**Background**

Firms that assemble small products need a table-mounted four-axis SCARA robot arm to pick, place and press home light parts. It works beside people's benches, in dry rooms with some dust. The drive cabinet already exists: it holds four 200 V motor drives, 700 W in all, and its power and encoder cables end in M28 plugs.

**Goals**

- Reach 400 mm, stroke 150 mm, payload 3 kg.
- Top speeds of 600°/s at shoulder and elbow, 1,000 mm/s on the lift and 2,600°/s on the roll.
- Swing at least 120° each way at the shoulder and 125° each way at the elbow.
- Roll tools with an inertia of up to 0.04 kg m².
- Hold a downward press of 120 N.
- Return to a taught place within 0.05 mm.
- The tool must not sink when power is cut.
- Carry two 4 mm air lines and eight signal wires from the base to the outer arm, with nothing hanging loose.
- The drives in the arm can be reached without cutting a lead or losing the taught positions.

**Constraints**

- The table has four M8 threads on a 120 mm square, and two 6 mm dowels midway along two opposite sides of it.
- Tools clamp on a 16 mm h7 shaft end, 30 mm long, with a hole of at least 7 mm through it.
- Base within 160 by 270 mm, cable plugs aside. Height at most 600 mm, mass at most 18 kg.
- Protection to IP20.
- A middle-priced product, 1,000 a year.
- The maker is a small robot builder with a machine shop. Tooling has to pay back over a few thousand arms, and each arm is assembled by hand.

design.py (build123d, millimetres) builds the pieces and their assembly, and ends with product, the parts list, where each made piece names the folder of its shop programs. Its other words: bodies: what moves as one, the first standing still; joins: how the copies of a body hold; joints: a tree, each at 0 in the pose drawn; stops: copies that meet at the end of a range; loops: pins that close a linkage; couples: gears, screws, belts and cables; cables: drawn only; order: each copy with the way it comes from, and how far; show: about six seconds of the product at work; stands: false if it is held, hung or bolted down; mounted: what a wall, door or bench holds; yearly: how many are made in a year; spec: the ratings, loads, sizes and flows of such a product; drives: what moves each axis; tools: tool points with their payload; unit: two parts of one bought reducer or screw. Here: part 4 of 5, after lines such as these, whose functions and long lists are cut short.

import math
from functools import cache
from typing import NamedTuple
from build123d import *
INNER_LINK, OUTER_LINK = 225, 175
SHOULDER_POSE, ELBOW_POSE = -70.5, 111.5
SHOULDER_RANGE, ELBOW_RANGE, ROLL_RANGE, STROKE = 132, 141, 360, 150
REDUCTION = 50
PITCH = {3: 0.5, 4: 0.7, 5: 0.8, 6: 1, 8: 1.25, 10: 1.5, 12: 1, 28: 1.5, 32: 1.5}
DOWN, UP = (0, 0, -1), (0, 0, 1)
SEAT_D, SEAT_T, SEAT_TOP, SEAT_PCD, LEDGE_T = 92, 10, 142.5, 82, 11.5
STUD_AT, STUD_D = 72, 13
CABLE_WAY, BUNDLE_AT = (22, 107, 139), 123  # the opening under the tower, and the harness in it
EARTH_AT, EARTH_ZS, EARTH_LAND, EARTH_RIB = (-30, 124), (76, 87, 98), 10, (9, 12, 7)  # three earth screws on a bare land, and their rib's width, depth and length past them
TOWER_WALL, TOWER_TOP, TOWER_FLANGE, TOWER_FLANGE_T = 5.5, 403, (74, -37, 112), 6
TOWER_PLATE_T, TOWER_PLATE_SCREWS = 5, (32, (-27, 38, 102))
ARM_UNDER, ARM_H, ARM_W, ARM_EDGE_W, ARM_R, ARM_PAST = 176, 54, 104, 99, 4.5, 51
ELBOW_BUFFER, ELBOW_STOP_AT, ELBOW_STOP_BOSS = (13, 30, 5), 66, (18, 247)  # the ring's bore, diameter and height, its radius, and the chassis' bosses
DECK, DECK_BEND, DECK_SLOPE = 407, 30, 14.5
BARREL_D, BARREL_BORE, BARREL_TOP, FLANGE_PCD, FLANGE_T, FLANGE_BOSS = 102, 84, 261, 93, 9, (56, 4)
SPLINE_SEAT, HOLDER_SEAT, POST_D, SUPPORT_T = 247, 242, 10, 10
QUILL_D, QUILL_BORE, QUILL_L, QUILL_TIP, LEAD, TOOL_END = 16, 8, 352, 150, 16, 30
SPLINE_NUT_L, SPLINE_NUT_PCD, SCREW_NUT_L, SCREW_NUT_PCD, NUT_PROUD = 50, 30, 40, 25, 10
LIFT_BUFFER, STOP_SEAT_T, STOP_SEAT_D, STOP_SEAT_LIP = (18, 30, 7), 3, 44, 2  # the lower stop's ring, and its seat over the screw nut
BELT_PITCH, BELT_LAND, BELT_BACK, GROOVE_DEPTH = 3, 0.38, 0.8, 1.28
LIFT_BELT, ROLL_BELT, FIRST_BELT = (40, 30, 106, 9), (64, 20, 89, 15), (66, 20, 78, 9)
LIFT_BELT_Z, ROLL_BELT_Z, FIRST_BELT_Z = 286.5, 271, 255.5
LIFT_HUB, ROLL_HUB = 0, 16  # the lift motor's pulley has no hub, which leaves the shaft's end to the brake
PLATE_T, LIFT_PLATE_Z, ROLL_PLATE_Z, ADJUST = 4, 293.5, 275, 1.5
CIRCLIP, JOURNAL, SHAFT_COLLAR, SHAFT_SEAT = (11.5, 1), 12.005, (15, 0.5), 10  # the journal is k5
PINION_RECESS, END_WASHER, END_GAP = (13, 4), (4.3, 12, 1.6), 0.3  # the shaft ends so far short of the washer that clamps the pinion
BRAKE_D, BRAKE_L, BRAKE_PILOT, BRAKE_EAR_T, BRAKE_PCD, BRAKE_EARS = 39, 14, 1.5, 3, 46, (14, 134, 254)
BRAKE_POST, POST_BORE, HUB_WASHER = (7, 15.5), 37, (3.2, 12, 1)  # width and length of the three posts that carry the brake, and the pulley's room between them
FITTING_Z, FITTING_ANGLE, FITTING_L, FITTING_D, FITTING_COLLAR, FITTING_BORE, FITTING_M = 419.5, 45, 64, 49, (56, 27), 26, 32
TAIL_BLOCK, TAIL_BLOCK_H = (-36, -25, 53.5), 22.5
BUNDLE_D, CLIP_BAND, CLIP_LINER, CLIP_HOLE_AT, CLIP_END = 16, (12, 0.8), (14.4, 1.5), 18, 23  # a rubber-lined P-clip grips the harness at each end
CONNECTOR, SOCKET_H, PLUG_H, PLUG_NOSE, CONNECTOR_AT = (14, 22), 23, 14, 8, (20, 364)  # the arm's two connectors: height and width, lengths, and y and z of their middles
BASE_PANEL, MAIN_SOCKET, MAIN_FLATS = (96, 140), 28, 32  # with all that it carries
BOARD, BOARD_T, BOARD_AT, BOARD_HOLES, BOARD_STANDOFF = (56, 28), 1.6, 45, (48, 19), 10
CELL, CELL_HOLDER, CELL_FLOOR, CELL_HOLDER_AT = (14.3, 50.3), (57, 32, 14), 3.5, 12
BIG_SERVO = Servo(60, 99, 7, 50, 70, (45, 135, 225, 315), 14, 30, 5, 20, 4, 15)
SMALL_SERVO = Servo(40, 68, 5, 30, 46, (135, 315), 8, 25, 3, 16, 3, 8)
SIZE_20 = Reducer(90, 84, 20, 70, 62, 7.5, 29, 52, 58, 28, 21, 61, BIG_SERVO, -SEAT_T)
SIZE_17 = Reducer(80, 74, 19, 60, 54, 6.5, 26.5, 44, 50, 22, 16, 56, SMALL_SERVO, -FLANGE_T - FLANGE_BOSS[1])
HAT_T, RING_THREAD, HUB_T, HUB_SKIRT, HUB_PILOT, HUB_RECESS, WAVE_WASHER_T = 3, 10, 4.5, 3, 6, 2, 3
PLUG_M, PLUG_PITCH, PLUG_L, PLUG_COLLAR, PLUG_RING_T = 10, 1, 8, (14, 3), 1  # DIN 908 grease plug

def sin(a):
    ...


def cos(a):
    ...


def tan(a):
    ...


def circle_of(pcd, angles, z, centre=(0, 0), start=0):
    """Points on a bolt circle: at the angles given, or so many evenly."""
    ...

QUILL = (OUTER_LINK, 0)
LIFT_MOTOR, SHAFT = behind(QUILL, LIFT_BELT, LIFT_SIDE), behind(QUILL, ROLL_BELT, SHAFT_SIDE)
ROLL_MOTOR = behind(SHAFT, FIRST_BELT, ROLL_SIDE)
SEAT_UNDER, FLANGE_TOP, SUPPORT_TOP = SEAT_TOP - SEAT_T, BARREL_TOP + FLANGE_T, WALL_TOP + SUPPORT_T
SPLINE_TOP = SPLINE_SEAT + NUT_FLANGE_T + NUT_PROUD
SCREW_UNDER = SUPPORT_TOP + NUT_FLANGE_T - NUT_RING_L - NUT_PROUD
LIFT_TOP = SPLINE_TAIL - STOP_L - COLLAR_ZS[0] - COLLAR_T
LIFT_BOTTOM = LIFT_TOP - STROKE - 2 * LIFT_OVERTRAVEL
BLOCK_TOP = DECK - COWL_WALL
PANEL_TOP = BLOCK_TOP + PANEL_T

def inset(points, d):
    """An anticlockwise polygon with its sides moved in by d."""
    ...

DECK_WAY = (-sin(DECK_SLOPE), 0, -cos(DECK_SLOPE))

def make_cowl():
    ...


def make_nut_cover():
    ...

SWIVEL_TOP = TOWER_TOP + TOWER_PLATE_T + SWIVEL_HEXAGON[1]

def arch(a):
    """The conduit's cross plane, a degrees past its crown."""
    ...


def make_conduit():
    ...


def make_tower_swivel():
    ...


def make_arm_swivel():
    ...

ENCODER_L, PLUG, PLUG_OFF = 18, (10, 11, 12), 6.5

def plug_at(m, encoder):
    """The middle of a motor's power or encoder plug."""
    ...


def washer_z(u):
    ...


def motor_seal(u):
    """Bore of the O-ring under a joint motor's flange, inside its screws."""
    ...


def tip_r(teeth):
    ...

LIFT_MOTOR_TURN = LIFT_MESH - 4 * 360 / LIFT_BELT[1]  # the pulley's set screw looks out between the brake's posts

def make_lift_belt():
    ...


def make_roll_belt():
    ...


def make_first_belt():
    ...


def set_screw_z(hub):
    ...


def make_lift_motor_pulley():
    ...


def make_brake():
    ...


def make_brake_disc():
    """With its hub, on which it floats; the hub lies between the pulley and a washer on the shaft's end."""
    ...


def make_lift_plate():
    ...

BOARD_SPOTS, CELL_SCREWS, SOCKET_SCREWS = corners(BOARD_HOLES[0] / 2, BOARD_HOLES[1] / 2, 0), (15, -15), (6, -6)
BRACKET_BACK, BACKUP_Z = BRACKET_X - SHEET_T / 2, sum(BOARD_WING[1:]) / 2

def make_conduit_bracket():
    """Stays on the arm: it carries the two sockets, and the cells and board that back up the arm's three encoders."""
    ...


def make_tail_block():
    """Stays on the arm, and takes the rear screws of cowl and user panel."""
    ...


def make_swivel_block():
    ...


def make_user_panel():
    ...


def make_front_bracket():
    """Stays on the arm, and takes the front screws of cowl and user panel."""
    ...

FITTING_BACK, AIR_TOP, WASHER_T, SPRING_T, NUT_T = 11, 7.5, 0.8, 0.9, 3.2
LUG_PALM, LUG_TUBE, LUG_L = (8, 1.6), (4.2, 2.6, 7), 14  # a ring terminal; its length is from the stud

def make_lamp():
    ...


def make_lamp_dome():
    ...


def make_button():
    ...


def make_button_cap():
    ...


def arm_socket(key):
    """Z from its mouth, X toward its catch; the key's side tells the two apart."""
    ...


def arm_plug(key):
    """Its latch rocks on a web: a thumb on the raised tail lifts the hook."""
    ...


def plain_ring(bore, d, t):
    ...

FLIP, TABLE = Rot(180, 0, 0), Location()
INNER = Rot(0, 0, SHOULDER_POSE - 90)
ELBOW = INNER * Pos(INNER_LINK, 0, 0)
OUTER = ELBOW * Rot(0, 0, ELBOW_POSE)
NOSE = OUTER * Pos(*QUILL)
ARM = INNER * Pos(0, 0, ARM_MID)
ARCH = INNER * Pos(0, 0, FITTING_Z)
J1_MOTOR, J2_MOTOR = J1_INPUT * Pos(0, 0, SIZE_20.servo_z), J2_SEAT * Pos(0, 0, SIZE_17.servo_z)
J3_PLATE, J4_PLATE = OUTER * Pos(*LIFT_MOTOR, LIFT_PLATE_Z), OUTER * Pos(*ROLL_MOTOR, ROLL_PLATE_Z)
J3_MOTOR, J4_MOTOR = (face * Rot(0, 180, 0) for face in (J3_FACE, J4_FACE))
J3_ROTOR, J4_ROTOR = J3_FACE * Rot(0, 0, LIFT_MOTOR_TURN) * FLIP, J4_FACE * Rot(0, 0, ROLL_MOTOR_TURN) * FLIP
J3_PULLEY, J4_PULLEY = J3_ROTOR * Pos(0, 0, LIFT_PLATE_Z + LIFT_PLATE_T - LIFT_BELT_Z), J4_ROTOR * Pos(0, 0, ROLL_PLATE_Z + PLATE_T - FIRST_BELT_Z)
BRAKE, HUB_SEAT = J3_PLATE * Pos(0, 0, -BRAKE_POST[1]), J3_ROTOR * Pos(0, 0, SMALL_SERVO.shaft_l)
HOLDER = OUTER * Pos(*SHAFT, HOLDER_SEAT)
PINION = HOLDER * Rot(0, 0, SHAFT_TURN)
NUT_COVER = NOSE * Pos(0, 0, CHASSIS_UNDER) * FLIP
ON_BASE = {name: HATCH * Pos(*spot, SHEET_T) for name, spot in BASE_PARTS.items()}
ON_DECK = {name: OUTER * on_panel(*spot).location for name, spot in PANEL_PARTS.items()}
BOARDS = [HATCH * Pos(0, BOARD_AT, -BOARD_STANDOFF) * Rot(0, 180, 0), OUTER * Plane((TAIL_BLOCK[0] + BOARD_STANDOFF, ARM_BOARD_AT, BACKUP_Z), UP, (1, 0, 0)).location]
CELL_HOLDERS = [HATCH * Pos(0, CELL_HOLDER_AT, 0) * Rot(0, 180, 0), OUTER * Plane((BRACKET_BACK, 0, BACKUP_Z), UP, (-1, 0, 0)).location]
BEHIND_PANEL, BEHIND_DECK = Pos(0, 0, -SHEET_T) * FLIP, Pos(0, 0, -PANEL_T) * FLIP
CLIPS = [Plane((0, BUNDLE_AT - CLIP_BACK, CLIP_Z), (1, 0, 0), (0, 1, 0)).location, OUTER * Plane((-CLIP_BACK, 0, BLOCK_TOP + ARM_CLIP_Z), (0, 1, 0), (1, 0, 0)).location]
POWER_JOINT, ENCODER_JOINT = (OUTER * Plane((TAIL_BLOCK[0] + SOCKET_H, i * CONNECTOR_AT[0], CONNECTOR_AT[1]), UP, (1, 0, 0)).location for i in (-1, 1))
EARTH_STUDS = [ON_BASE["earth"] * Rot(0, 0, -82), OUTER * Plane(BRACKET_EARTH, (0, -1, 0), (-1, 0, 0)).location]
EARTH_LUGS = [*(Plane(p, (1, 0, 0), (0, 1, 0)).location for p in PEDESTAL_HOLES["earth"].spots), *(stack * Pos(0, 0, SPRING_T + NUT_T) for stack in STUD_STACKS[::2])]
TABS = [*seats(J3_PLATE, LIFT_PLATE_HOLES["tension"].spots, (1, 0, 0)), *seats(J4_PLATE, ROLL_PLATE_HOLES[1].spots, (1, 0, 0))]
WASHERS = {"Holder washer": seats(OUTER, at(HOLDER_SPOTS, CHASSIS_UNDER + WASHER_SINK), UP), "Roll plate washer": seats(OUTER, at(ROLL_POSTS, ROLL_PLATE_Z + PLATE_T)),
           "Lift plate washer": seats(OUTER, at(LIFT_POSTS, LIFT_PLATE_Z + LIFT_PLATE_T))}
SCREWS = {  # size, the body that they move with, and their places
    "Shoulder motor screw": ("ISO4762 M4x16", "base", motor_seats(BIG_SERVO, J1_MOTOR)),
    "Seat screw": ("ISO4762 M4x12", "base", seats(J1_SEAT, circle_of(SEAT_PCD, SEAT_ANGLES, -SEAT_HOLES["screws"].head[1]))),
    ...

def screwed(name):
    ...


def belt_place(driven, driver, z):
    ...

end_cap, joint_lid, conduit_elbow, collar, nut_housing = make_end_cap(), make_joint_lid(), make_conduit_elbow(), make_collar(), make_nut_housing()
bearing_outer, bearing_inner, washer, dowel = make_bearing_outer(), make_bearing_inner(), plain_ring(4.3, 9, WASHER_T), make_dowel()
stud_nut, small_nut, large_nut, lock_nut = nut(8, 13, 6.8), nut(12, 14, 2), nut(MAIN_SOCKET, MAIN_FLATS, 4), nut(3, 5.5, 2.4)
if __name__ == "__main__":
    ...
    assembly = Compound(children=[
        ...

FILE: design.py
        J3_PLATE * make_lift_plate(),  # Lift plate-1
        J3_PULLEY * make_lift_motor_pulley(),  # Lift motor pulley-1
        *[tab * lock_nut for tab in TABS],  # Lock nut
        BRAKE * make_brake(),  # Brake-1
        BRAKE * Rot(0, 0, LIFT_MOTOR_TURN) * make_brake_disc(),  # Brake disc-1
        HUB_SEAT * plain_ring(*HUB_WASHER),  # Hub washer-1
        belt_place(SHAFT, ROLL_MOTOR, FIRST_BELT_Z) * make_first_belt(),  # First belt-1
        belt_place(QUILL, SHAFT, ROLL_BELT_Z) * make_roll_belt(),  # Roll belt-1
        belt_place(QUILL, LIFT_MOTOR, LIFT_BELT_Z) * make_lift_belt(),  # Lift belt-1
        *[place * washer for place in WASHERS["Holder washer"]],  # Holder washer
        *[place * washer for place in WASHERS["Roll plate washer"]],  # Roll plate washer
        *[place * washer for place in WASHERS["Lift plate washer"]],  # Lift plate washer

        OUTER * make_conduit_bracket(),  # Conduit bracket-1
        OUTER * Pos(0, 0, BLOCK_TOP) * make_tail_block(),  # Tail block-1
        OUTER * make_front_bracket(),  # Front bracket-1
        POWER_JOINT * arm_socket(4),  # Arm power socket-1
        POWER_JOINT * arm_plug(4),  # Arm power plug-1
        ENCODER_JOINT * arm_socket(-4),  # Arm encoder socket-1
        ENCODER_JOINT * arm_plug(-4),  # Arm encoder plug-1
        OUTER * Pos(0, 0, BLOCK_TOP) * make_swivel_block(),  # Swivel block-1
        OUTER * make_user_panel(),  # User panel-1
        ON_DECK["lamp"] * make_lamp(),  # Lamp-1
        ON_DECK["lamp"] * make_lamp_dome(),  # Lamp dome-1
        ON_DECK["button"] * make_button(),  # Brake release button-1
        ON_DECK["button"] * make_button_cap(),  # Button cap-1
        *[place * BEHIND_DECK * small_nut for place in ON_DECK.values()],  # User panel nut
        OUTER * make_cowl(),  # Cowl-1
        NUT_COVER * make_nut_cover(),  # Nut cover-1
        Pos(0, 0, TOWER_TOP + TOWER_PLATE_T) * make_tower_swivel(),  # Tower swivel-1
        OUTER * Pos(0, 0, PANEL_TOP) * make_arm_swivel(),  # Arm swivel-1
        *[place * conduit_elbow for place in (ARCH, ARCH * Pos(INNER_LINK, 0, 0) * Rot(0, 0, 180))],  # Conduit elbow
        ARCH * make_conduit(),  # Conduit-1

        *[place * piece for place, piece in screwed("Shoulder motor screw")],  # Shoulder motor screw
        *[place * piece for place, piece in screwed("Seat screw")],  # Seat screw
        *[place * piece for place, piece in screwed("Shoulder reducer screw")],  # Shoulder reducer screw
        *[place * piece for place, piece in screwed("Shoulder output screw")],  # Shoulder output screw
        *[place * piece for place, piece in screwed("Shoulder washer screw")],  # Shoulder washer screw
        *[place * piece for place, piece in screwed("Shoulder shaft screw")],  # Shoulder shaft screw
        *[place * piece for place, piece in screwed("Ring screw")],  # Ring screw
        *[place * piece for place, piece in screwed("Tower screw")],  # Tower screw
        *[place * piece for place, piece in screwed("Tower plate screw")],  # Tower plate screw
        *[place * piece for place, piece in screwed("Base panel screw")],  # Base panel screw
        *[place * piece for place, piece in screwed("Standoff screw")],  # Standoff screw
        *[place * piece for place, piece in screwed("Board screw")],  # Board screw
        *[place * piece for place, piece in screwed("Cell holder screw")],  # Cell holder screw
        *[place * piece for place, piece in screwed("Arm standoff screw")],  # Arm standoff screw
        *[place * piece for place, piece in screwed("Arm board screw")],  # Arm board screw
        *[place * piece for place, piece in screwed("Arm cell holder screw")],  # Arm cell holder screw
        *[place * piece for place, piece in screwed("Earth stud")],  # Earth stud
        *[place * piece for place, piece in screwed("Arm earth stud")],  # Arm earth stud
        *[place * piece for place, piece in screwed("Pedestal earth screw")],  # Pedestal earth screw
        *[place * piece for place, piece in screwed("Base clip screw")],  # Base clip screw
        *[place * piece for place, piece in screwed("Arm clip screw")],  # Arm clip screw
        *[place * piece for place, piece in screwed("Shoulder stop screw")],  # Shoulder stop screw
        *[place * piece for place, piece in screwed("Elbow buffer screw")],  # Elbow buffer screw
        *[place * piece for place, piece in screwed("Stop stud")],  # Stop stud
        *[place * piece for place, piece in screwed("Rear cap screw")],  # Rear cap screw
        *[place * piece for place, piece in screwed("Front cap screw")],  # Front cap screw
        *[place * piece for place, piece in screwed("Top lid screw")],  # Top lid screw
        *[place * piece for place, piece in screwed("Bottom lid screw")],  # Bottom lid screw
        *[place * piece for place, piece in screwed("Elbow motor screw")],  # Elbow motor screw
        *[place * piece for place, piece in screwed("Elbow reducer screw")],  # Elbow reducer screw
        *[place * piece for place, piece in screwed("Elbow output screw")],  # Elbow output screw
        *[place * piece for place, piece in screwed("Elbow washer screw")],  # Elbow washer screw
        *[place * piece for place, piece in screwed("Elbow shaft screw")],  # Elbow shaft screw
        *[place * piece for place, piece in screwed("Flange screw")],  # Flange screw
        *[place * piece for place, piece in screwed("Elbow stop screw")],  # Elbow stop screw
        *[place * piece for place, piece in screwed("Spline nut screw")],  # Spline nut screw
        *[place * piece for place, piece in screwed("Roll pulley screw")],  # Roll pulley screw
        *[place * piece for place, piece in screwed("Lift pulley screw")],  # Lift pulley screw
        *[place * piece for place, piece in screwed("Support screw")],  # Support screw
        *[place * piece for place, piece in screwed("Screw nut screw")],  # Screw nut screw
        *[place * piece for place, piece in screwed("Collar screw")],  # Collar screw
        *[place * piece for place, piece in screwed("Pinion screw")],  # Pinion screw
        *[place * piece for place, piece in screwed("Holder jack screw")],  # Holder jack screw
        *[place * piece for place, piece in screwed("Holder screw")],  # Holder screw
        *[place * piece for place, piece in screwed("Roll plate screw")],  # Roll plate screw
        *[place * piece for place, piece in screwed("Lift plate screw")],  # Lift plate screw
        *[place * piece for place, piece in screwed("Lift motor screw")],  # Lift motor screw
        *[place * piece for place, piece in screwed("Roll motor screw")],  # Roll motor screw
        *[place * piece for place, piece in screwed("Lift set screw")],  # Lift set screw
        *[place * piece for place, piece in screwed("Roll set screw")],  # Roll set screw
        *[place * piece for place, piece in screwed("Lift tension screw")],  # Lift tension screw
        *[place * piece for place, piece in screwed("Roll tension screw")],  # Roll tension screw
        *[place * piece for place, piece in screwed("Hub screw")],  # Hub screw
        *[place * piece for place, piece in screwed("Brake screw")],  # Brake screw
        *[place * piece for place, piece in screwed("Block screw")],  # Block screw
        *[place * piece for place, piece in screwed("Bracket screw")],  # Bracket screw
        *[place * piece for place, piece in screwed("Panel top screw")],  # Panel top screw
        *[place * piece for place, piece in screwed("Panel tail screw")],  # Panel tail screw
        *[place * piece for place, piece in screwed("Panel nose screw")],  # Panel nose screw
        *[place * piece for place, piece in screwed("Front bracket screw")],  # Front bracket screw
        *[place * piece for place, piece in screwed("Socket screw")],  # Socket screw
        *[place * piece for place, piece in screwed("Cowl tail screw")],  # Cowl tail screw
        *[place * piece for place, piece in screwed("Cowl deck screw")],  # Cowl deck screw
        *[place * piece for place, piece in screwed("Nut cover screw")],  # Nut cover screw
    ])


# ---------------------------------------------------------------- Harness
def point(frame, *p):
    return (frame * Pos(*p)).position


def toward(frame, *way):
    return point(frame, *way) - frame.position


def numbers(v):
    return [round(c, 3) for c in v]


def bends(body, points, r):
    """A run from corner to corner, each rounded to r: its points with their directions."""
    ways = [(b - a).normalized() for a, b in zip(points, points[1:])]
    run = [(points[0], ways[0])]
    for p, u, v in zip(points[1:], ways, ways[1:]):
        reach = r * tan(u.get_angle(v) / 2)
        run += [(p - u * reach, u), (p + v * reach, v)]
    return [[body, numbers(p), numbers(u)] for p, u in (*run, (points[-1], ways[-1]))]


BEND = 3.5  # radius, in diameters
TOWER_WAY, SWIVEL_WAY = [(BUNDLE_AT, 110), (BUNDLE_AT, 303), (48, 372), (0, 372)], (397, 389)
SLACK = (62, 94)  # the leads loop into the box so far (y, z), and the base panel swings out on them
SHOULDER_LOOP = (38, 135)  # the shoulder motor's leads loop up the box's sides (x, z), which gives them 130 mm of slack and more
LOOP_Z, LOOP_ENDS = 346.5, (36, 41)  # the leads to the arm's power and encoder plugs loop forward so far, and the user panel lifts 85 mm on them
PLUG_BACK, SOCKET_UNDER, BESIDE = TAIL_BLOCK[0] + SOCKET_H + PLUG_H, CONNECTOR_AT[1] - CONNECTOR[0] / 2, 28
# Places in the bundle, by radius and angle in the outer arm. The leads lie tight at 16.2 mm; under each clip two turns of tape make that 17, which the liner squeezes.
LANES = [*((5.8, a) for a in (2, 48, 93, 138, 226, 271, 317)), (1.6, 2), (2.9, 182), (6.1, 174), (6.8, 195), (2.5, 107), (2.5, 257)]


def from_panel(name, x=0, y=0):
    """The first corners of a lead that leaves the base panel and loops into the box."""
    back = point(ON_BASE[name], x, y, -FITTING_BACK)
    return [back, Vector(back.X, SLACK[0] + y, back.Z), Vector(back.X, SLACK[0] + y, SLACK[1])]


def from_lug(k, frame=TABLE):
    """The end of an earth lug's barrel, and a corner ahead of it."""
    return [point(frame.inverse() * EARTH_LUGS[k], LUG_L + ahead, 0, LUG_TUBE[0] / 2) for ahead in (0, 10)]


def trunk(d, finish, lane, start, *path):
    """A lead from the base, through the clip, up the tower, through the conduit and along a path in the outer arm."""
    r, angle = LANES[lane]
    top = Vector(r * cos(angle), r * sin(angle), SWIVEL_WAY[1])
    u, v, _ = point(Rot(0, 0, ELBOW_POSE).inverse(), -top.X, top.Y, 0)
    x, y, _ = point(INNER, u, v, 0)
    tower = [(x, *p) for p in inset([*TOWER_WAY, (0, SWIVEL_WAY[0])], -y)[1:-1]]
    base = [*start, Vector(x, BUNDLE_AT + y, TOWER_WAY[0][1]), *(Vector(p) for p in tower), Vector(x, y, SWIVEL_WAY[0])]
    over = [ARCH * arch(a).location * Pos(v, -u) for a in (-FITTING_ANGLE, -15, 15, FITTING_ANGLE)]
    knuckle = -u * tan(FITTING_ANGLE / 2)
    ends = [[point(ARCH, w, v, z) for z in (-15, knuckle)] for w in (u, INNER_LINK - u)]
    conduit = [*bends("conduit", [*ends[0], over[0].position], BEND * d)[1:], *(["conduit", numbers(p.position), numbers(toward(p, *UP))] for p in over[1:-1]),
               *bends("conduit", [over[-1].position, *ends[1][::-1]], BEND * d)[:-1]]
    arm = [top, Vector(top.X, top.Y, path[0]), *(Vector(p) for p in path[1:])]
    return {"d": d, "finish": finish, "through": bends("base", base, BEND * d) + conduit + bends("outer arm", [point(OUTER, *p) for p in arm], BEND * d)}


def lead(d, finish, body, points):
    return {"d": d, "finish": finish, "through": bends(body, [Vector(p) for p in points], BEND * d)}


def to_arm_plug(y, up, run_at):
    """The last corners of a lead that runs forward over the elbow motor at one y, and loops back at another into one of the arm's two plugs."""
    far, z = LOOP_ENDS[y > 0], CONNECTOR_AT[1] + up
    return LOOP_Z, (far, run_at, LOOP_Z), (far, y, z), (PLUG_BACK, y, z)


def branch(d, finish, x, y, height, *path):
    """A lead from the underside of one of the arm's sockets, down to that height and along a path."""
    return lead(d, finish, "outer arm", [point(OUTER, *p) for p in ((x, y, SOCKET_UNDER), (x, y, height), *path)])


def to_arm_board(plug_name, off, height):
    """The last corners of a lead that comes down from that height, so far off the arm's battery board, into one of its plugs."""
    ahead, end = (point(OUTER.inverse() * BOARDS[1], *BOARD_PLUGS[plug_name], z) for z in (off, BOARD_T))
    return (ahead.X, ahead.Y, height), ahead, end


def on_plug(motor, encoder, *way):
    """The middle of the face of a motor's plug that looks that way."""
    middle = point(OUTER.inverse() * motor, *plug_at(SMALL_SERVO, encoder))
    return middle + Vector(*(w * size / 2 for w, size in zip(way, PLUG)))


def to_deck(name, low):
    """The last corners of a lead that comes up into a fitting of the user panel."""
    end = point(OUTER.inverse() * ON_DECK[name], 0, 0, -FITTING_BACK)
    return low, end + Vector(DECK_WAY) * ((end.Z - low) / cos(DECK_SLOPE)), end


def to_shoulder(d, finish, socket_name, encoder):
    start, end = point(ON_BASE[socket_name], 0, -7, -FITTING_BACK), point(J1_MOTOR * Pos(*plug_at(BIG_SERVO, encoder)), PLUG[0] / 2, 0, 0)
    side, top, near, far = math.copysign(SHOULDER_LOOP[0], start.X), SHOULDER_LOOP[1], SLACK[0], SLACK[0] + 2 * BEND * d + 1
    return lead(d, finish, "base", [start, (start.X, far, start.Z), (side, far, top), (side, near, top), (end.X, near, end.Z), end])


# ---------------------------------------------------------------- Product
SILVER, WHITE, ALLOY, STEEL, ZINC = "#a9abb8 paint", "white plastic", "aluminium 6061-T6", "steel C45", "zinc steel"
SERVO_400, SERVO_100 = (f"AC servo motor {watts} W 200 V, {torque} N m, 6000 rpm at most, {m.size} mm flange, keyed {m.shaft} x {m.shaft_l} shaft with oil seal, absolute encoder"
                        for watts, torque, m in ((400, 1.27, BIG_SERVO), (100, 0.32, SMALL_SERVO)))
UNIT_20, UNIT_17 = (f"strain wave reducer, hat unit with crossed roller bearing, size {size}, {REDUCTION} to 1, {torque} N m" for size, torque in ((20, 33), (17, 21)))
BALL_SCREW, BALL_SPLINE = f"ball screw {QUILL_D} x {LEAD} with spline grooves and rotary nut, {QUILL_L} long", f"rotary ball spline nut {QUILL_D}"
CONDUIT = "corrugated conduit NW36, PA6, with two 45 degree elbows that clip on to M32 swivels with a 41 mm hexagon"
BRAKE_UNIT, BALL_BEARING = f"slim spring-applied brake 0.32 N m, 24 V 6 W, bore 8, pilot {BRAKE_D} h8", "ball bearing 6201ZZNR C3 with snap ring"
P_CLIP, URETHANE = f"P-clip {BUNDLE_D} mm, band {CLIP_BAND[0]} wide, rubber-lined steel, M4", "polyurethane rubber {}"
COUPLING, LAMP, BUTTON = "bulkhead push-in coupling M12 for 4 mm tube", "signal lamp 24 V 0.5 W, red LED, M12", "push button 24 V 1 A, M12"


def made(name, material, finish):
    return {name: {"folder": name.lower().replace(" ", "_"), "material": material, "finish": finish}}


def bought(name, unit, material, finish, grams, *threads, **more):
    return {name: {"bought": unit, "material": material, "finish": finish, "grams": grams, **({"threads": [t for group in threads for t in group]} if threads else {}), **more}}


def thread(d, spots, length, male=False, way=DOWN, fine=0):
    return [{"male": male, "d": d, "pitch": fine or PITCH[d], "from": numbers(p), "to": numbers(Vector(p) + Vector(way) * length)} for p in spots]


def servo_pieces(names, unit, m, grams):
    kinds = [("aluminium", "black paint"), ("electrical steel, copper", "copper"), ("PBT", "black plastic"), ("steel, magnets", "bright steel", thread(m.tap, [(0, 0, m.shaft_l)], m.tap_l))]
    return {k: v for name, g, (material, finish, *threads) in zip(names, grams, kinds) for k, v in bought(name, unit, material, finish, g, *threads).items()}


def reducer_pieces(joint, unit, u, grams):
    threads = {"inner ring": [thread(3, circle_of(u.spline_pcd, 16, u.length - u.spline_t), RING_THREAD)], "wave generator": [thread(3, circle_of(u.washer_pcd, 3, washer_z(u), start=60), 9)]}
    return {k: v for part, g in zip(REDUCER_PARTS, grams) for k, v in bought(f"{joint} {part}", unit, "alloy steel", "grey steel", g, *threads.get(part, [])).items()}


def copies(*names):
    """Copies by name: the first of each piece, all of a screw, or those numbered in (name, numbers)."""
    listed = [(n, range(1, len(SCREWS[n][2]) + 1 if n in SCREWS else 2)) if isinstance(n, str) else n for n in names]
    return [f"{name}-{k}" for name, ks in listed for k in ks]


def body(name, *names):
    return copies(*names, *(n for n, (_, on, _) in SCREWS.items() if on == name))


def put(names, way=UP, travel=60, frame=TABLE):
    return {"put": copies(*names) if isinstance(names, list) else [names] if names[0] == "@" else copies(names), "from": numbers(toward(frame, *way)), "travel": travel}


def drive_in(name, *ks):
    """The step in which screws go in along their axes."""
    size, _, places = SCREWS[name]
    return put([(name, ks) if ks else name], UP, int(size.split("x")[1]) + 2, places[ks[0] - 1 if ks else 0])


def small_motor(k):
    return [(name, [k]) for name in ("Motor case", "Stator", "Encoder", "Rotor")]


def looped(name):
    """The step for an endless belt, which is really laid over its pulleys while they stand slack"""
    return {"put": copies(name), "in_place": "wound"}


def on_stud(k):
    """The steps that build up an earth stud's terminal."""
    stack = [("Spring washer", 4 + 2 * k), ("Earth nut", 1 + 2 * k), ("Earth lug", 4 + k), ("Spring washer", 5 + 2 * k), ("Earth nut", 2 + 2 * k)]
    return [put([(name, [n])], DOWN, 16, EARTH_STUDS[k]) for name, n in stack]


def clipped(k, way):
    """The steps that close a P-clip round the harness."""
    return [put([("Clip band", [k]), ("Clip liner", [k])], way, 45), put([("Clip washer", [k])], UP, 45, CLIPS[k - 1])]


def hinge(name, on, moves, frame, z, span=None):
    return {"name": name, "type": "hinge", "on": on, "moves": moves, "at": numbers(point(frame, 0, 0, 0))[:2] + [z], "axis": list(UP), **({"range": span} if span else {})}


REDUCER_PARTS = ("flexspline", "outer ring", "inner ring", "circular spline", "wave generator")
ARM_SOCKETS, ARM_PLUGS = ([f"Arm {name} {part}" for name in ("power", "encoder")] for part in ("socket", "plug"))
SIDE, REAR, BACK_WALL = (1, 0, 0), (-1, 0, 0), (0, 1, 0)
FITTING_THREAD = [(0, 0, 0)], FITTING_BACK, True
POWER, SIGNAL, TUBE, EARTH = "orange rubber", "black rubber", "blue plastic", "green rubber"
BRAKE_LEAD = point(OUTER.inverse() * BRAKE, -BRAKE_D / 2, 0, -BRAKE_EAR_T - 2)
J2_POWER, J2_ENCODER = on_plug(J2_MOTOR, False, 0, -1, 0), on_plug(J2_MOTOR, True, 0, 1, 0)
J3_POWER, J3_ENCODER = on_plug(J3_MOTOR, False, -1, 0, 0), on_plug(J3_MOTOR, True, 0, 0, -1)
J4_POWER, J4_ENCODER = on_plug(J4_MOTOR, False, 0, -1, 0), on_plug(J4_MOTOR, True, -1, 0, 0)
SUPPLY_EARTH, PANEL_EARTH, ARM_EARTH = from_panel("power", 7, -6)[0], from_lug(3), from_lug(4, OUTER)
BOARD_PLUGS = {f"J{k + 1}": (16 - 8 * k, -8) for k in range(5)}  # two for the cells, three for encoders

product = {
    "name": "Four-axis SCARA robot, 400 mm, 3 kg",
    "yearly": 1000,
    "pieces": {
        **made("Pedestal", "aluminium A356", SILVER), **made("Tower", "aluminium A356", SILVER), **made("Chassis", "aluminium A356", SILVER),
        **made("Inner arm", "aluminium 6063-T6", SILVER), **made("Tower plate", ALLOY, SILVER), **made("Shoulder ring", ALLOY, "#8b8d99 paint"),
        **made("Cowl", "PC-ABS V0", WHITE), **made("Nut cover", "PC-ABS", WHITE), **made("End cap", "ABS", WHITE), **made("Joint lid", "ABS", WHITE), **made("Stop cap", "rubber NBR", "black rubber"),
        **made("Shoulder seat", ALLOY, "aluminium"), **made("Shoulder hub", ALLOY, "aluminium"), **made("Shoulder washer", STEEL, "blackened steel"),
        **made("Elbow flange", ALLOY, "aluminium"), **made("Elbow hub", ALLOY, "aluminium"), **made("Elbow washer", STEEL, "blackened steel"),
        **made("Nut support", ALLOY, "aluminium"), **made("Shaft holder", ALLOY, "aluminium"), **made("Swivel block", ALLOY, "aluminium"),
        **made("Roll pulley", ALLOY, "aluminium"), **made("Lift pulley", ALLOY, "aluminium"), **made("Reduction pulley", ALLOY, "aluminium"),
        **made("Reduction shaft", STEEL, "blackened steel"), **made("Collar", STEEL, "nickel"), **made("Stop seat", ALLOY, "aluminium"), **made("Tail block", ALLOY, "aluminium"),
        **made("Shoulder clamp ring", "structural steel S355", ZINC), **made("Elbow clamp ring", "structural steel S355", ZINC),
        **made("Stop plate", "mild steel S235", ZINC), **made("Shoulder buffer", "TPU", "black plastic"), **made("Front bracket", "mild steel S235", ZINC),
        **made("Lift plate", ALLOY, "aluminium"), **made("Roll plate", "mild steel S235", ZINC), **made("Conduit bracket", "mild steel S235", ZINC),
        **made("User panel", "steel DC01", ZINC), **made("Base panel", "steel DC01", ZINC), **made("Battery board", "FR4", "green plastic"),
        **servo_pieces(("Shoulder motor case", "Shoulder stator", "Shoulder encoder", "Shoulder rotor"), SERVO_400, BIG_SERVO, (330, 560, 80, 330)),
        **servo_pieces(("Motor case", "Stator", "Encoder", "Rotor"), SERVO_100, SMALL_SERVO, (140, 160, 45, 115)),
        **reducer_pieces("Shoulder", UNIT_20, SIZE_20, (100, 300, 200, 90, 120)), **reducer_pieces("Elbow", UNIT_17, SIZE_17, (75, 235, 145, 55, 70)),

        **bought("Quill", BALL_SCREW, "bearing steel", "chrome", 385),
        **bought("Screw nut housing", BALL_SCREW, "bearing steel", "grey steel", 150),
        **bought("Screw nut", BALL_SCREW, "bearing steel", "bright steel", 160, thread(4, circle_of(SCREW_NUT_PCD, 6, SCREW_UNDER - SUPPORT_TOP), 9, way=UP)),
        **bought("Spline nut housing", BALL_SPLINE, "bearing steel", "grey steel", 150),
        **bought("Spline nut", BALL_SPLINE, "bearing steel", "bright steel", 180, thread(4, circle_of(SPLINE_NUT_PCD, 6, SPLINE_TOP - SPLINE_SEAT), 9)),
        **bought("Brake", BRAKE_UNIT, "steel, copper", ZINC, 95), **bought("Brake disc", BRAKE_UNIT, "steel, linings", "blackened steel", 12),
        **bought("Hub washer", "wide washer {} x {} x {}".format(*HUB_WASHER), "steel", ZINC, 0.8), **bought("Pinion washer", "thick washer DIN 7349 {} x {} x {}".format(*END_WASHER), "steel", ZINC, 1.2),
        **bought("Bearing shim", "shim ring DIN 988 12 x 18 x 1", "steel", "bright steel", 1.1),
        **bought("Bearing outer ring", BALL_BEARING, "bearing steel", "bright steel", 26), **bought("Bearing inner ring", BALL_BEARING, "bearing steel", "bright steel", 13),
        **bought("Circlip", "shaft circlip DIN 471 12 x 1", "spring steel", "blackened steel", 0.5, flexible=True),
        **bought("Shoulder key", "parallel key DIN 6885 B 5 x 5 x 20", STEEL, "bright steel", 4), **bought("Motor key", "parallel key DIN 6885 B 3 x 3 x 16", STEEL, "bright steel", 1.1),
        **bought("Shaft key", "parallel key DIN 6885 A 3 x 3 x 16", STEEL, "bright steel", 1.1),
        **bought("Roll pinion", f"timing pulley HTD 3M, {ROLL_BELT[1]} teeth, for a {ROLL_BELT[3]} mm belt, flanged, without hub, bore {SHAFT_SEAT} H7 with keyway, stepped to {PINION_RECESS[0]} for an end washer", STEEL, "blackened steel", 23),
        **{k: v for name, teeth, hub, g in (("Lift motor pulley", LIFT_BELT[1], LIFT_HUB, 19), ("Roll motor pulley", FIRST_BELT[1], ROLL_HUB, 10)) for k, v in bought(
            name, f"timing pulley HTD 3M, {teeth} teeth, flanged, {'with' if hub else 'without'} hub, bore 8 with keyway", "aluminium", "aluminium", g,
            thread(4, [(0, SMALL_SERVO.shaft / 2, set_screw_z(hub))], (hub / 2 or tip_r(teeth)) - SMALL_SERVO.shaft / 2, way=(0, 1, 0))).items()},
        **{k: v for name, belt in (("Lift belt", LIFT_BELT), ("Roll belt", ROLL_BELT), ("First belt", FIRST_BELT)) for k, v in bought(
            name, f"timing belt HTD 3M, high-torque grade, {belt[3]} wide, endless, {belt[2] * BELT_PITCH} long, {belt[2]} teeth", "rubber", "black rubber", round(0.0067 * belt[2] * belt[3], 1), flexible=True).items()},
        **bought("Conduit", CONDUIT, "PA6", "#262626 plastic", 65), **bought("Conduit elbow", CONDUIT, "PA6", "#262626 plastic", 70),
        **bought("Tower swivel", CONDUIT, "PA6", "#262626 plastic", 12, thread(FITTING_M, [(0, 0, 0)], 9, True)),
        **bought("Arm swivel", CONDUIT, "PA6", "#262626 plastic", 16, thread(FITTING_M, [(0, 0, 0)], 9, True)),
        **{k: v for name, size, hardness, g in (("Elbow buffer", ELBOW_BUFFER, "75 Shore D", 3.4), ("Lift buffer", LIFT_BUFFER, "90 Shore A", 3.9)) for k, v in bought(
            name, "polyurethane buffer ring {} x {} x {}".format(*size), URETHANE.format(hardness), "black rubber", g).items()},
        **bought("Grease plug", f"screw plug DIN908 M{PLUG_M}x{PLUG_PITCH}, steel, hexagon socket 5", "steel", ZINC, 8, thread(PLUG_M, [(0, 0, -PLUG_RING_T)], PLUG_L - PLUG_RING_T, True, fine=PLUG_PITCH)),
        **bought("Plug ring", "flat sealing ring DIN 7603 10 x 14 x 1, copper", "copper", "copper", 0.6),
        **bought("Clip band", P_CLIP, "zinc steel", ZINC, 7), **bought("Clip liner", P_CLIP, "rubber", "black rubber", 1.8, flexible=True),
        **bought("Earth lug", "bare ring terminal 2.5 mm2, M4", "copper, tinned", "tin", 1.2), **bought("Spring washer", "spring lock washer M4, DIN 127 B, 4.1 x 7.6 x 0.9", "zinc steel", ZINC, 0.2),
        **{k: v for name, ways in (("power", "15 ways, of which 4 lead for earth, 250 V 5 A"), ("encoder", "18 ways, 50 V 2 A")) for k, v in {
            **bought(f"Arm {name} socket", f"keyed rectangular socket with two M3 inserts, {ways}", "PA66", "white plastic", 9, thread(3, [(0, y, -SOCKET_H) for y in SOCKET_SCREWS], 6.5, way=UP)),
            **bought(f"Arm {name} plug", f"keyed rectangular plug with thumb latch, {ways}", "PA66", "white plastic", 6)}.items()},
        **bought("Power socket", f"circular socket M{MAIN_SOCKET}, 24 ways, of which 5 lead for earth, 250 V 10 A", "brass", "nickel", 58, thread(MAIN_SOCKET, *FITTING_THREAD)),
        **bought("Encoder socket", f"circular socket M{MAIN_SOCKET}, 26 ways, 60 V 3 A", "brass", "nickel", 58, thread(MAIN_SOCKET, *FITTING_THREAD)),
        **bought("User socket", "circular connector, 8 pins, 30 V 2 A, threaded M12 x 1 for both plug and panel", "brass", "nickel", 11, thread(12, *FITTING_THREAD)),
        **bought("Air coupling", COUPLING, "brass", "nickel", 14, thread(12, *FITTING_THREAD)), **bought("Release ring", COUPLING, "acetal", "#2a49b8 plastic", 0.3),
        **bought("Lamp", LAMP, "brass", "nickel", 8, thread(12, *FITTING_THREAD)), **bought("Lamp dome", LAMP, "PC", "#b5524a plastic", 2),
        **bought("Brake release button", BUTTON, "brass", "nickel", 8, thread(12, *FITTING_THREAD)), **bought("Button cap", BUTTON, "PC", WHITE, 0.5),
        **bought("Socket nut", f"panel nut M{MAIN_SOCKET} x 1.5", "brass", "nickel", 9, thread(MAIN_SOCKET, [(0, 0, 4)], 4)),
        **bought("Base panel nut", "thin panel nut M12 x 1, hexagon 14", "brass", "nickel", 1.1, thread(12, [(0, 0, 2)], 2)),
        **bought("User panel nut", "thin panel nut M12 x 1, hexagon 14", "brass", "nickel", 1.1, thread(12, [(0, 0, 2)], 2)),
        **bought("Standoff", f"hexagon standoff M3 x {BOARD_STANDOFF}", "brass", "nickel", 1.6, thread(3, [(0, 0, BOARD_STANDOFF)], BOARD_STANDOFF)),
        **bought("Cell holder", "clip holder for 2 AA cells, each with its own leads and plug", "PP", "black plastic", 9),
        **bought("Cell", "primary lithium cell ER14505 (AA), 3.6 V 2.4 Ah", "steel", "#6a4fa0 plastic", 18),
        "Shoulder seat seal": {"bought": f"ORING {SIZE_20.seal}x1.5"}, "Shoulder hub seal": {"bought": f"ORING {SIZE_20.cup + 2}x1"},
        "Elbow seat seal": {"bought": f"ORING {SIZE_17.seal}x1.5"}, "Elbow hub seal": {"bought": f"ORING {SIZE_17.cup + 2}x1"},
        "Shoulder motor seal": {"bought": f"ORING {motor_seal(SIZE_20)}x1.5"}, "Elbow motor seal": {"bought": f"ORING {motor_seal(SIZE_17)}x1.5"},
        "Stud nut": {"bought": "ISO4032 M8"}, "Dowel": {"bought": "ISO2338 5x12"}, "Earth nut": {"bought": "ISO4032 M4"}, "Lock nut": {"bought": "ISO4032 M3"},
        **{name: {"bought": "ISO7089 M4"} for name in (*WASHERS, "Earth washer", "Clip washer")},
        **{name: {"bought": size, "finish": ZINC} for name, (size, _, _) in SCREWS.items() if size.startswith("ISO")},
        **{k: v for name, length, g in (("Elbow stop screw", 10, 7), ("Elbow buffer screw", 16, 9)) for k, v in bought(
            name, f"low head socket screw DIN 7984 M8 x {length}, class 10.9", "alloy steel", ZINC, g, thread(8, [(0, 0, 0)], length, True)).items()},
    },
    "bodies": {
        "base": copies("Pedestal"),
        "shoulder rotor": body("shoulder rotor", "Shoulder rotor", "Shoulder key", "Shoulder wave generator", "Shoulder washer"),
        "inner arm": body("inner arm", "Inner arm", "Shoulder inner ring", "Shoulder circular spline", "Shoulder hub", "Shoulder hub seal", ("End cap", (1, 2)), ("Joint lid", (1, 2)),
                          ("Stud nut", (1, 2)), ("Grease plug", (1, 2)), ("Plug ring", (1, 2)), "Shoulder clamp ring", "Elbow clamp ring", "Elbow buffer", "Elbow hub", "Elbow hub seal", "Elbow circular spline", "Elbow inner ring"),
        "outer arm": body("outer arm", "Chassis", "Elbow flange", "Elbow motor seal", "Elbow seat seal", "Elbow flexspline", "Elbow outer ring", *((n, (1, 2, 3)) for n in ("Motor case", "Stator", "Encoder")),
                          "Spline nut housing", "Screw nut housing", "Nut support", "Shaft holder", "Roll plate", "Lift plate", "Brake", "First belt", "Roll belt", "Lift belt",
                          *((n, (1, 2)) for n in ("Bearing outer ring", "Lock nut", "Roll plate washer", "Lift plate washer")), ("Holder washer", range(1, 5)), ("Standoff", range(5, 9)), ("Cell", (3, 4)),
                          "Stop seat", "Lift buffer", "Tail block", "Front bracket", *ARM_SOCKETS, *ARM_PLUGS, "Conduit bracket", "Swivel block", "User panel", "Lamp", "Lamp dome",
                          "Brake release button", "Button cap", ("User socket", [2]), ("Air coupling", (3, 4)), ("Release ring", (3, 4)), ("User panel nut", range(1, 6)), "Cowl", "Nut cover", "Arm swivel",
                          *((n, [2]) for n in ("Clip band", "Clip liner", "Clip washer", "Battery board", "Cell holder")), ("Earth nut", (3, 4)), ("Spring washer", (6, 7)), ("Earth lug", [5])),
        "elbow rotor": body("elbow rotor", "Rotor", "Motor key", "Elbow wave generator", "Elbow washer"),
        "lift rotor": body("lift rotor", ("Rotor", [2]), ("Motor key", [2]), "Lift motor pulley", "Brake disc", "Hub washer"),
        "roll rotor": body("roll rotor", ("Rotor", [3]), ("Motor key", [3]), "Roll motor pulley"),
        "reduction shaft": body("reduction shaft", "Reduction shaft", "Shaft key", "Reduction pulley", "Circlip", "Roll pinion", "Pinion washer", "Bearing shim", ("Bearing inner ring", (1, 2))),
        "spline nut": body("spline nut", "Spline nut", "Stop cap", "Roll pulley"),
        "screw nut": body("screw nut", "Screw nut", "Lift pulley"),
        "quill": body("quill", "Quill", ("Collar", (1, 2))),
        "conduit": copies("Conduit", ("Conduit elbow", (1, 2))),  # the conduit can flex, but keeps its shape in every pose, so it is one stiff body
    },
    "joins": [*([dowel_copy, "Pedestal-1", "press"] for dowel_copy in copies(("Dowel", (1, 2)))), *([collar_copy, "Quill-1", "clamp"] for collar_copy in copies(("Collar", (1, 2)))),
              *([f"Cell-{k + 1}", f"Cell holder-{k // 2 + 1}", "clamp"] for k in range(4)), ["Reduction pulley-1", "Reduction shaft-1", "press"],
              *([f"Bearing inner ring-{k}", "Reduction shaft-1", "press"] for k in (1, 2)),
              *([f"Bearing outer ring-{k}", "Shaft holder-1", "press"] for k in (1, 2)), ["Stop cap-1", "Spline nut-1", "press"], ["Lift buffer-1", "Stop seat-1", "press"],
              *(["Shoulder buffer-1", f"Shoulder stop screw-{k}", "press"] for k in (1, 2)), ["Elbow buffer-1", "Elbow buffer screw-1", "press"],
              *([*pair, "snap"] for pair in zip(copies(*ARM_PLUGS), copies(*ARM_SOCKETS)))],
    # The controller keeps the arm out of the tower's zone: where shoulder and elbow bend the same way, it narrows the elbow's range evenly
    # from 141 degrees, with the shoulder at 72, to 108 degrees, with the shoulder at 132. That leaves the cowl 10 mm of room.
    "joints": [
        hinge("shoulder", "base", "inner arm", TABLE, SEAT_TOP + 10, [-SHOULDER_RANGE - SHOULDER_POSE, SHOULDER_RANGE - SHOULDER_POSE]),
        hinge("elbow", "inner arm", "outer arm", ELBOW, BARREL_TOP - 10, [-ELBOW_RANGE - ELBOW_POSE, ELBOW_RANGE - ELBOW_POSE]),
        hinge("roll", "outer arm", "spline nut", NOSE, SPLINE_SEAT, [-ROLL_RANGE, ROLL_RANGE]),
        {**hinge("lift", "spline nut", "quill", NOSE, SPLINE_SEAT, [LIFT_BOTTOM, LIFT_TOP]), "type": "slide"},  # from buffer to buffer; the controller uses the middle 150
        hinge("shoulder rotor", "base", "shoulder rotor", TABLE, SEAT_UNDER),
        hinge("elbow rotor", "outer arm", "elbow rotor", ELBOW, FLANGE_TOP),
        hinge("screw nut", "outer arm", "screw nut", NOSE, SUPPORT_TOP),
        hinge("lift rotor", "outer arm", "lift rotor", J3_MOTOR, LIFT_PLATE_Z),
        hinge("reduction shaft", "outer arm", "reduction shaft", HOLDER, HOLDER_SEAT),
        hinge("roll rotor", "outer arm", "roll rotor", J4_MOTOR, ROLL_PLATE_Z),
        hinge("conduit swivel", "base", "conduit", TABLE, SWIVEL_TOP),
    ],
    "loops": [{"between": ["conduit", "outer arm"], "at": numbers(point(ELBOW, 0, 0, SWIVEL_TOP)), "axis": list(UP)}],
    "stops": [{"joint": "lift", "at": LIFT_TOP, "between": ["Collar-1", "Stop cap-1"]}, {"joint": "lift", "at": LIFT_BOTTOM, "between": ["Collar-2", "Lift buffer-1"]}],
    "couples": [
        {"follows": "shoulder rotor", "drive": "shoulder", "ratio": REDUCTION + 1, "between": ["Shoulder wave generator-1", "Shoulder circular spline-1"], "unit": True},
        {"follows": "elbow rotor", "drive": "elbow", "ratio": -REDUCTION - 1, "between": ["Elbow wave generator-1", "Elbow circular spline-1"], "unit": True},
        # The screw nut, and the lift motor with it, also turn by the whole roll angle, or the quill would spiral; a couple has one driver, so it follows the lift alone
        {"follows": "screw nut", "drive": "lift", "ratio": -360 / LEAD, "between": ["Screw nut-1", "Quill-1"], "unit": True},
        {"follows": "lift rotor", "drive": "screw nut", "between": ["Lift motor pulley-1", "Lift pulley-1"], "belt": "Lift belt-1"},
        {"follows": "reduction shaft", "drive": "roll", "between": ["Roll pinion-1", "Roll pulley-1"], "belt": "Roll belt-1"},
        {"follows": "roll rotor", "drive": "reduction shaft", "between": ["Roll motor pulley-1", "Reduction pulley-1"], "belt": "First belt-1"},
    ],
    # At the joint: motor x ratio x efficiency. Shoulder 1.27 x 51 x 0.7, kept under the reducer's 33 and 73; elbow 0.32 x 51 x 0.7; lift 0.32 x 4/3 x 2 pi / 0.016 x 0.85; roll 0.32 x 10.56 x 0.9.
    # At full speed the motors run 5100, 5100, 5000 and 4580 rpm. The brake holds 168 N, over four times the quill and its payload.
    # The roll belt carries 98 N, and 295 N at the peak, on 15 mm with 8 teeth in mesh. The upper 6201 then bears 670 N, and lasts 25000 h at half speed.
    # In a runaway with 3 kg the shoulder brings 70 J to its stop and the elbow 11 J, rotors included. Both buffers are polyurethane of 75 Shore D, which yields under a stud at about 90 MPa.
    # Shoulder: 8 kN on 13 x 7 mm, over 11 of the pad's 24 mm; the arm would meet the tower after 12.6. The M8 stud shears at 27 kN, and bears on the arm's floor with 146 MPa.
    # Elbow: 4.2 kN, over 4 of the ring's 8.5 mm. A crushed buffer is replaced.
    "drives": [
        {"joint": "shoulder", "by": ["Shoulder stator-1", "Shoulder rotor-1"], "rated": 30, "peak": 70, "speed": 600},
        {"joint": "elbow", "by": ["Stator-1", "Rotor-1"], "rated": 11, "peak": 34, "speed": 600},
        {"joint": "lift", "by": ["Stator-2", "Rotor-2"], "rated": 140, "peak": 420, "speed": 1000, "brake": True, "with": "roll"},
        {"joint": "roll", "by": ["Stator-3", "Rotor-3"], "rated": 3, "peak": 9, "speed": 2600},
    ],
    "tools": [{"on": "Quill-1", "at": numbers(point(NOSE, 0, 0, QUILL_TIP)), "payload_kg": 3}],
    # Rails, all but the backup from the cabinet, which holds the mains breaker, the four drives with their current limits, the 24 V fuse and
    # the two-channel stop circuit (it ramps the drives down and then cuts them; without power their relays short the windings, and the brake closes):
    #   200 V three-phase from each drive, by the power socket: shoulder 2.8 A (8.4 peak), elbow, lift and roll 1.1 A (3.3 peak); 4 x 0.75 and 4 x 0.5 mm2, one core for earth.
    #   24 V 1 A, by the power socket: brake 0.25 A from the lift drive's brake output, lamp 20 mA from the drives-on output, release button to an input; 2 x 0.25 mm2 each.
    #   5 V 0.15 A and serial data from each drive to its encoder, by the encoder socket, on two pairs in a screen.
    #   3.6 V backup, 0.06 mA an encoder, from either of two cells through a battery board's diodes and fuse. The base's board feeds the shoulder's encoder, and the arm's board the other three,
    #     each by a third pair that leaves its lead behind the socket. No backup passes a plug that is parted for service.
    #   Eight user lines (30 V 1 A) and two 4 mm air tubes (6 bar) from panel to panel.
    #   Earth from the power socket to each motor, and to the pedestal; from there to the base panel and, by the arm power plug, to the conduit bracket. Each lug has its own locked terminal.
    # One core to a contact. Power socket: 12 phases, 6 for 24 V and 5 earths, 23 of 24 ways. Encoder socket: 16 cores and 4 screens, 20 of 26.
    # Arm power plug: 9 phases, 2 for the brake and 4 earths, all 15 ways. Arm encoder plug: 12 cores and 3 screens, 15 of 18.
    # Between its two rubber-lined clips the harness lies loose, touches only the smooth bores of swivels and conduit, and twists over 0.6 m.
    # To reach belts, motors and the arm's cells: four screws free the user panel, which lifts out on the conduit; the two plugs lie under the window, latch up, and are drawn off forward;
    # and with its four screws and the upper collar off, the cowl lifts away. The roll belt is tensioned from below, with only the nut cover off.
    "cables": [
        to_shoulder(6, POWER, "power", False),
        to_shoulder(5, SIGNAL, "encoder", True),
        trunk(4.5, POWER, 1, from_panel("power", -5, 5), *to_arm_plug(-26.5, 3, 0)),
        trunk(4.5, POWER, 2, from_panel("power", 0, 8), *to_arm_plug(-16.5, 3, 9.5)),
        trunk(4.5, POWER, 3, from_panel("power", 5, 5), *to_arm_plug(-21.5, 3, 4.5)),
        trunk(4.5, SIGNAL, 4, from_panel("encoder", 5, 5), *to_arm_plug(21.5, 3, -4.5)),
        trunk(4.5, SIGNAL, 5, from_panel("encoder", 0, 7), *to_arm_plug(16.5, 3, -9.5)),
        trunk(4.5, SIGNAL, 6, from_panel("encoder", -5, 5), *to_arm_plug(26.5, 3, 0)),
        trunk(4.5, "grey rubber", 0, from_panel("socket"), *to_deck("socket", 364)),
        trunk(4, TUBE, 7, from_panel("air 1"), *to_deck("air 1", 359.5)),
        trunk(4, TUBE, 8, from_panel("air 2"), *to_deck("air 2", 355)),
        trunk(2.5, "red rubber", 10, from_panel("power", -7, -1), *to_arm_plug(-18, -3.5, -4.5)),
        trunk(2.5, "grey rubber", 11, from_panel("power", 0, 1), *to_deck("button", 370)),
        trunk(2.5, "grey rubber", 9, from_panel("power", 7, -1), *to_deck("lamp", 371)),
        trunk(2.5, EARTH, 12, from_lug(2), *to_arm_plug(-24, -3.5, -10)),
        branch(4.5, POWER, -32, -BESIDE, J2_POWER.Z, (J2_POWER.X, -BESIDE, J2_POWER.Z), J2_POWER),
        branch(4.5, POWER, -20, -BESIDE, J3_POWER.Z, (18, -BESIDE, J3_POWER.Z), (31, J3_POWER.Y, J3_POWER.Z), J3_POWER),
        branch(4.5, POWER, -26, -BESIDE, 325, (36, -BESIDE, J4_POWER.Z + 2), J4_POWER),
        branch(4.5, SIGNAL, -15.5, BESIDE, J2_ENCODER.Z, (J2_ENCODER.X, BESIDE, J2_ENCODER.Z), J2_ENCODER),
        branch(4.5, SIGNAL, -20, BESIDE, 305, (33, BESIDE, 305), (J3_ENCODER.X, J3_ENCODER.Y, 305), J3_ENCODER),
        branch(4.5, SIGNAL, -15.5, 23, 341, (19, 23, 341), (30, J4_ENCODER.Y + 1, J4_ENCODER.Z), J4_ENCODER + Vector(0, 1, 0)),
        branch(2.5, "red rubber", -24, -22.5, 282, (24, -22.5, 282), (38, BRAKE_LEAD.Y, BRAKE_LEAD.Z), BRAKE_LEAD),
        branch(2.5, EARTH, ARM_EARTH[1].X, ARM_EARTH[1].Y, ARM_EARTH[1].Z, ARM_EARTH[0]),
        *(branch(1.5, "red rubber", -27 - 3 * k, BESIDE, 347, (-27 - 3 * k, 40, 347), *to_arm_board(f"J{k + 3}", 16 + 2 * k, 347)) for k in range(3)),
        *(lead(1.5, "red rubber", "outer arm", [point(OUTER, *p) for p in ((BRACKET_BACK - 5, CELL_HOLDER[1] / 2, z), (BRACKET_BACK - 5, y, z), (BRACKET_BACK - 5, y, 340), *to_arm_board(plug_name, off, 340))])
          for plug_name, y, z, off in (("J1", 30, 326, 12), ("J2", 33, 322, 14))),
        lead(2.5, EARTH, "base", [SUPPLY_EARTH, (SUPPLY_EARTH.X, 85, SUPPLY_EARTH.Z), (-6, 85, EARTH_ZS[0]), *from_lug(0)[::-1]]),
        lead(2.5, EARTH, "base", [*PANEL_EARTH, (PANEL_EARTH[1].X, 78, PANEL_EARTH[1].Z), (-6, 78, EARTH_ZS[1]), *from_lug(1)[::-1]]),
        *(lead(1.5, "red rubber", "base", [point(CELL_HOLDERS[0], i * 27, 10, CELL_HOLDER[2]), point(CELL_HOLDERS[0], i * 27, 10, 27), point(BOARDS[0], *BOARD_PLUGS[plug_name], 17),
                                           point(BOARDS[0], *BOARD_PLUGS[plug_name], BOARD_T)]) for i, plug_name in ((1, "J1"), (-1, "J2"))),
        lead(1.5, "red rubber", "base", [point(BOARDS[0], *BOARD_PLUGS["J3"], BOARD_T), point(BOARDS[0], *BOARD_PLUGS["J3"], 22), point(ON_BASE["encoder"], -8, 0, -34), point(ON_BASE["encoder"], -8, 0, -FITTING_BACK)]),
    ],
    "order": [
        put("Pedestal"),
        # The motor goes in bare, because its two leads can't pass the ledge beside it; they are then plugged on through the hatch, while the box is empty.
        {"group": "shoulder motor", "steps": [
            put("Shoulder seat"), put("Shoulder motor seal", DOWN, 10), put(["Shoulder motor case", "Shoulder stator", "Shoulder encoder", "Shoulder rotor"], DOWN, 40), drive_in("Shoulder motor screw"), put("Shoulder key", SIDE, 6, J1_MOTOR)]},
        put("@shoulder motor", UP, 140), drive_in("Seat screw"), put("Shoulder seat seal"), put([f"Shoulder {part}" for part in REDUCER_PARTS]), drive_in("Shoulder reducer screw"),
        put("Shoulder washer"), drive_in("Shoulder washer screw"), drive_in("Shoulder shaft screw"), put("Shoulder ring"), drive_in("Ring screw"), put("Shoulder hub seal"), put("Shoulder hub"),
        put("Plug ring", UP, 10), put("Grease plug", UP, 10), put([("Dowel", (1, 2))], UP, 10),
        put("Stop plate", UP, 20), drive_in("Shoulder stop screw"), put("Shoulder buffer", UP, 12),
        {"group": "inner arm", "steps": [put("Inner arm"), drive_in("Stop stud"), {"put": copies("Stud nut"), "path": [[0, 0, 11], numbers(toward(ARM, -STUD_AT - ARM_PAST - 10, 0, 0))]},
                                         drive_in("Elbow buffer screw"), {"put": copies(("Stud nut", [2])), "path": [[0, 0, -11], numbers(toward(ARM, ELBOW_STOP_AT + ARM_PAST + 10, 0, 0))]}]},
        put("@inner arm"), put("Shoulder clamp ring"), drive_in("Shoulder output screw"), put("Elbow buffer", UP, 10), put("Joint lid"), drive_in("Top lid screw"),
        {"group": "outer arm", "steps": [
            put("Chassis"), drive_in("Elbow stop screw"),
            {"group": "elbow drive", "steps": [
                put("Elbow flange"), put("Elbow motor seal", UP, 10), put(small_motor(1), UP, 45), drive_in("Elbow motor screw"), put("Motor key", SIDE, 4, J2_MOTOR), put("Elbow seat seal", DOWN),
                put([f"Elbow {part}" for part in REDUCER_PARTS], DOWN), drive_in("Elbow reducer screw"), put("Elbow washer", DOWN), drive_in("Elbow washer screw"), drive_in("Elbow shaft screw")]},
            put("@elbow drive", UP, 80), drive_in("Flange screw"),
            put(["Spline nut housing", "Spline nut"], UP, 120), drive_in("Spline nut screw"), put("Stop cap", DOWN, 10), put("Roll pulley"), drive_in("Roll pulley screw"),
            # No bearing is pressed through its balls: the upper one goes on by its inner ring, and into the holder by its outer; a sleeve on both rings drives the lower one.
            {"group": "reduction", "steps": [
                put("Reduction shaft"), put([("Bearing outer ring", [2]), ("Bearing inner ring", [2])], DOWN, 25), put("Bearing shim", DOWN, 15), put("Shaft holder", DOWN, 25),
                put(["Bearing outer ring", "Bearing inner ring"], DOWN, 14), put("Circlip", DOWN, 6), put("Shaft key", SIDE, 4, PINION), put("Reduction pulley", UP, 25), put("Roll pinion", UP, 20),
                put("Pinion washer", UP, 6), drive_in("Pinion screw"), drive_in("Holder jack screw")]},
            put("@reduction", UP, 80), looped("First belt"), looped("Roll belt"), put([("Holder washer", range(1, 5))], DOWN, 5), drive_in("Holder screw"),
            {"group": "roll motor", "steps": [
                put("Roll plate"), put(small_motor(3), UP, 45), drive_in("Roll motor screw"), put([("Motor key", [3])], SIDE, 4, J4_ROTOR), put("Roll motor pulley", DOWN, 35), drive_in("Roll set screw"),
                put([("Lock nut", [2])], REAR, 5, OUTER), drive_in("Roll tension screw")]},
            put("@roll motor", UP, 110), put([("Roll plate washer", (1, 2))], UP, 10), drive_in("Roll plate screw"),
            # The lift belt goes on with the motor's pulley, round the brake's front post.
            {"group": "lift motor", "steps": [
                put("Lift plate"), put(small_motor(2), UP, 45), drive_in("Lift motor screw"), put([("Motor key", [2])], SIDE, 3, J3_ROTOR), put("Lift motor pulley", DOWN, 35), drive_in("Lift set screw"),
                looped("Lift belt"), put(["Brake", "Brake disc"], DOWN, 20), drive_in("Brake screw"), put("Hub washer", DOWN, 15), drive_in("Hub screw")]},
            # One loose screw holds the plate 5 mm forward, which leaves 10 mm of belt slack. The loop is held open through the open back of the chassis' wall while the nut's pulley comes down into it
            # on its support; only then does the tension screw draw the plate back, and both its screws are tightened.
            put("@lift motor", UP, 110), put([("Lift plate washer", (1, 2))], UP, 10), drive_in("Lift plate screw", 1),
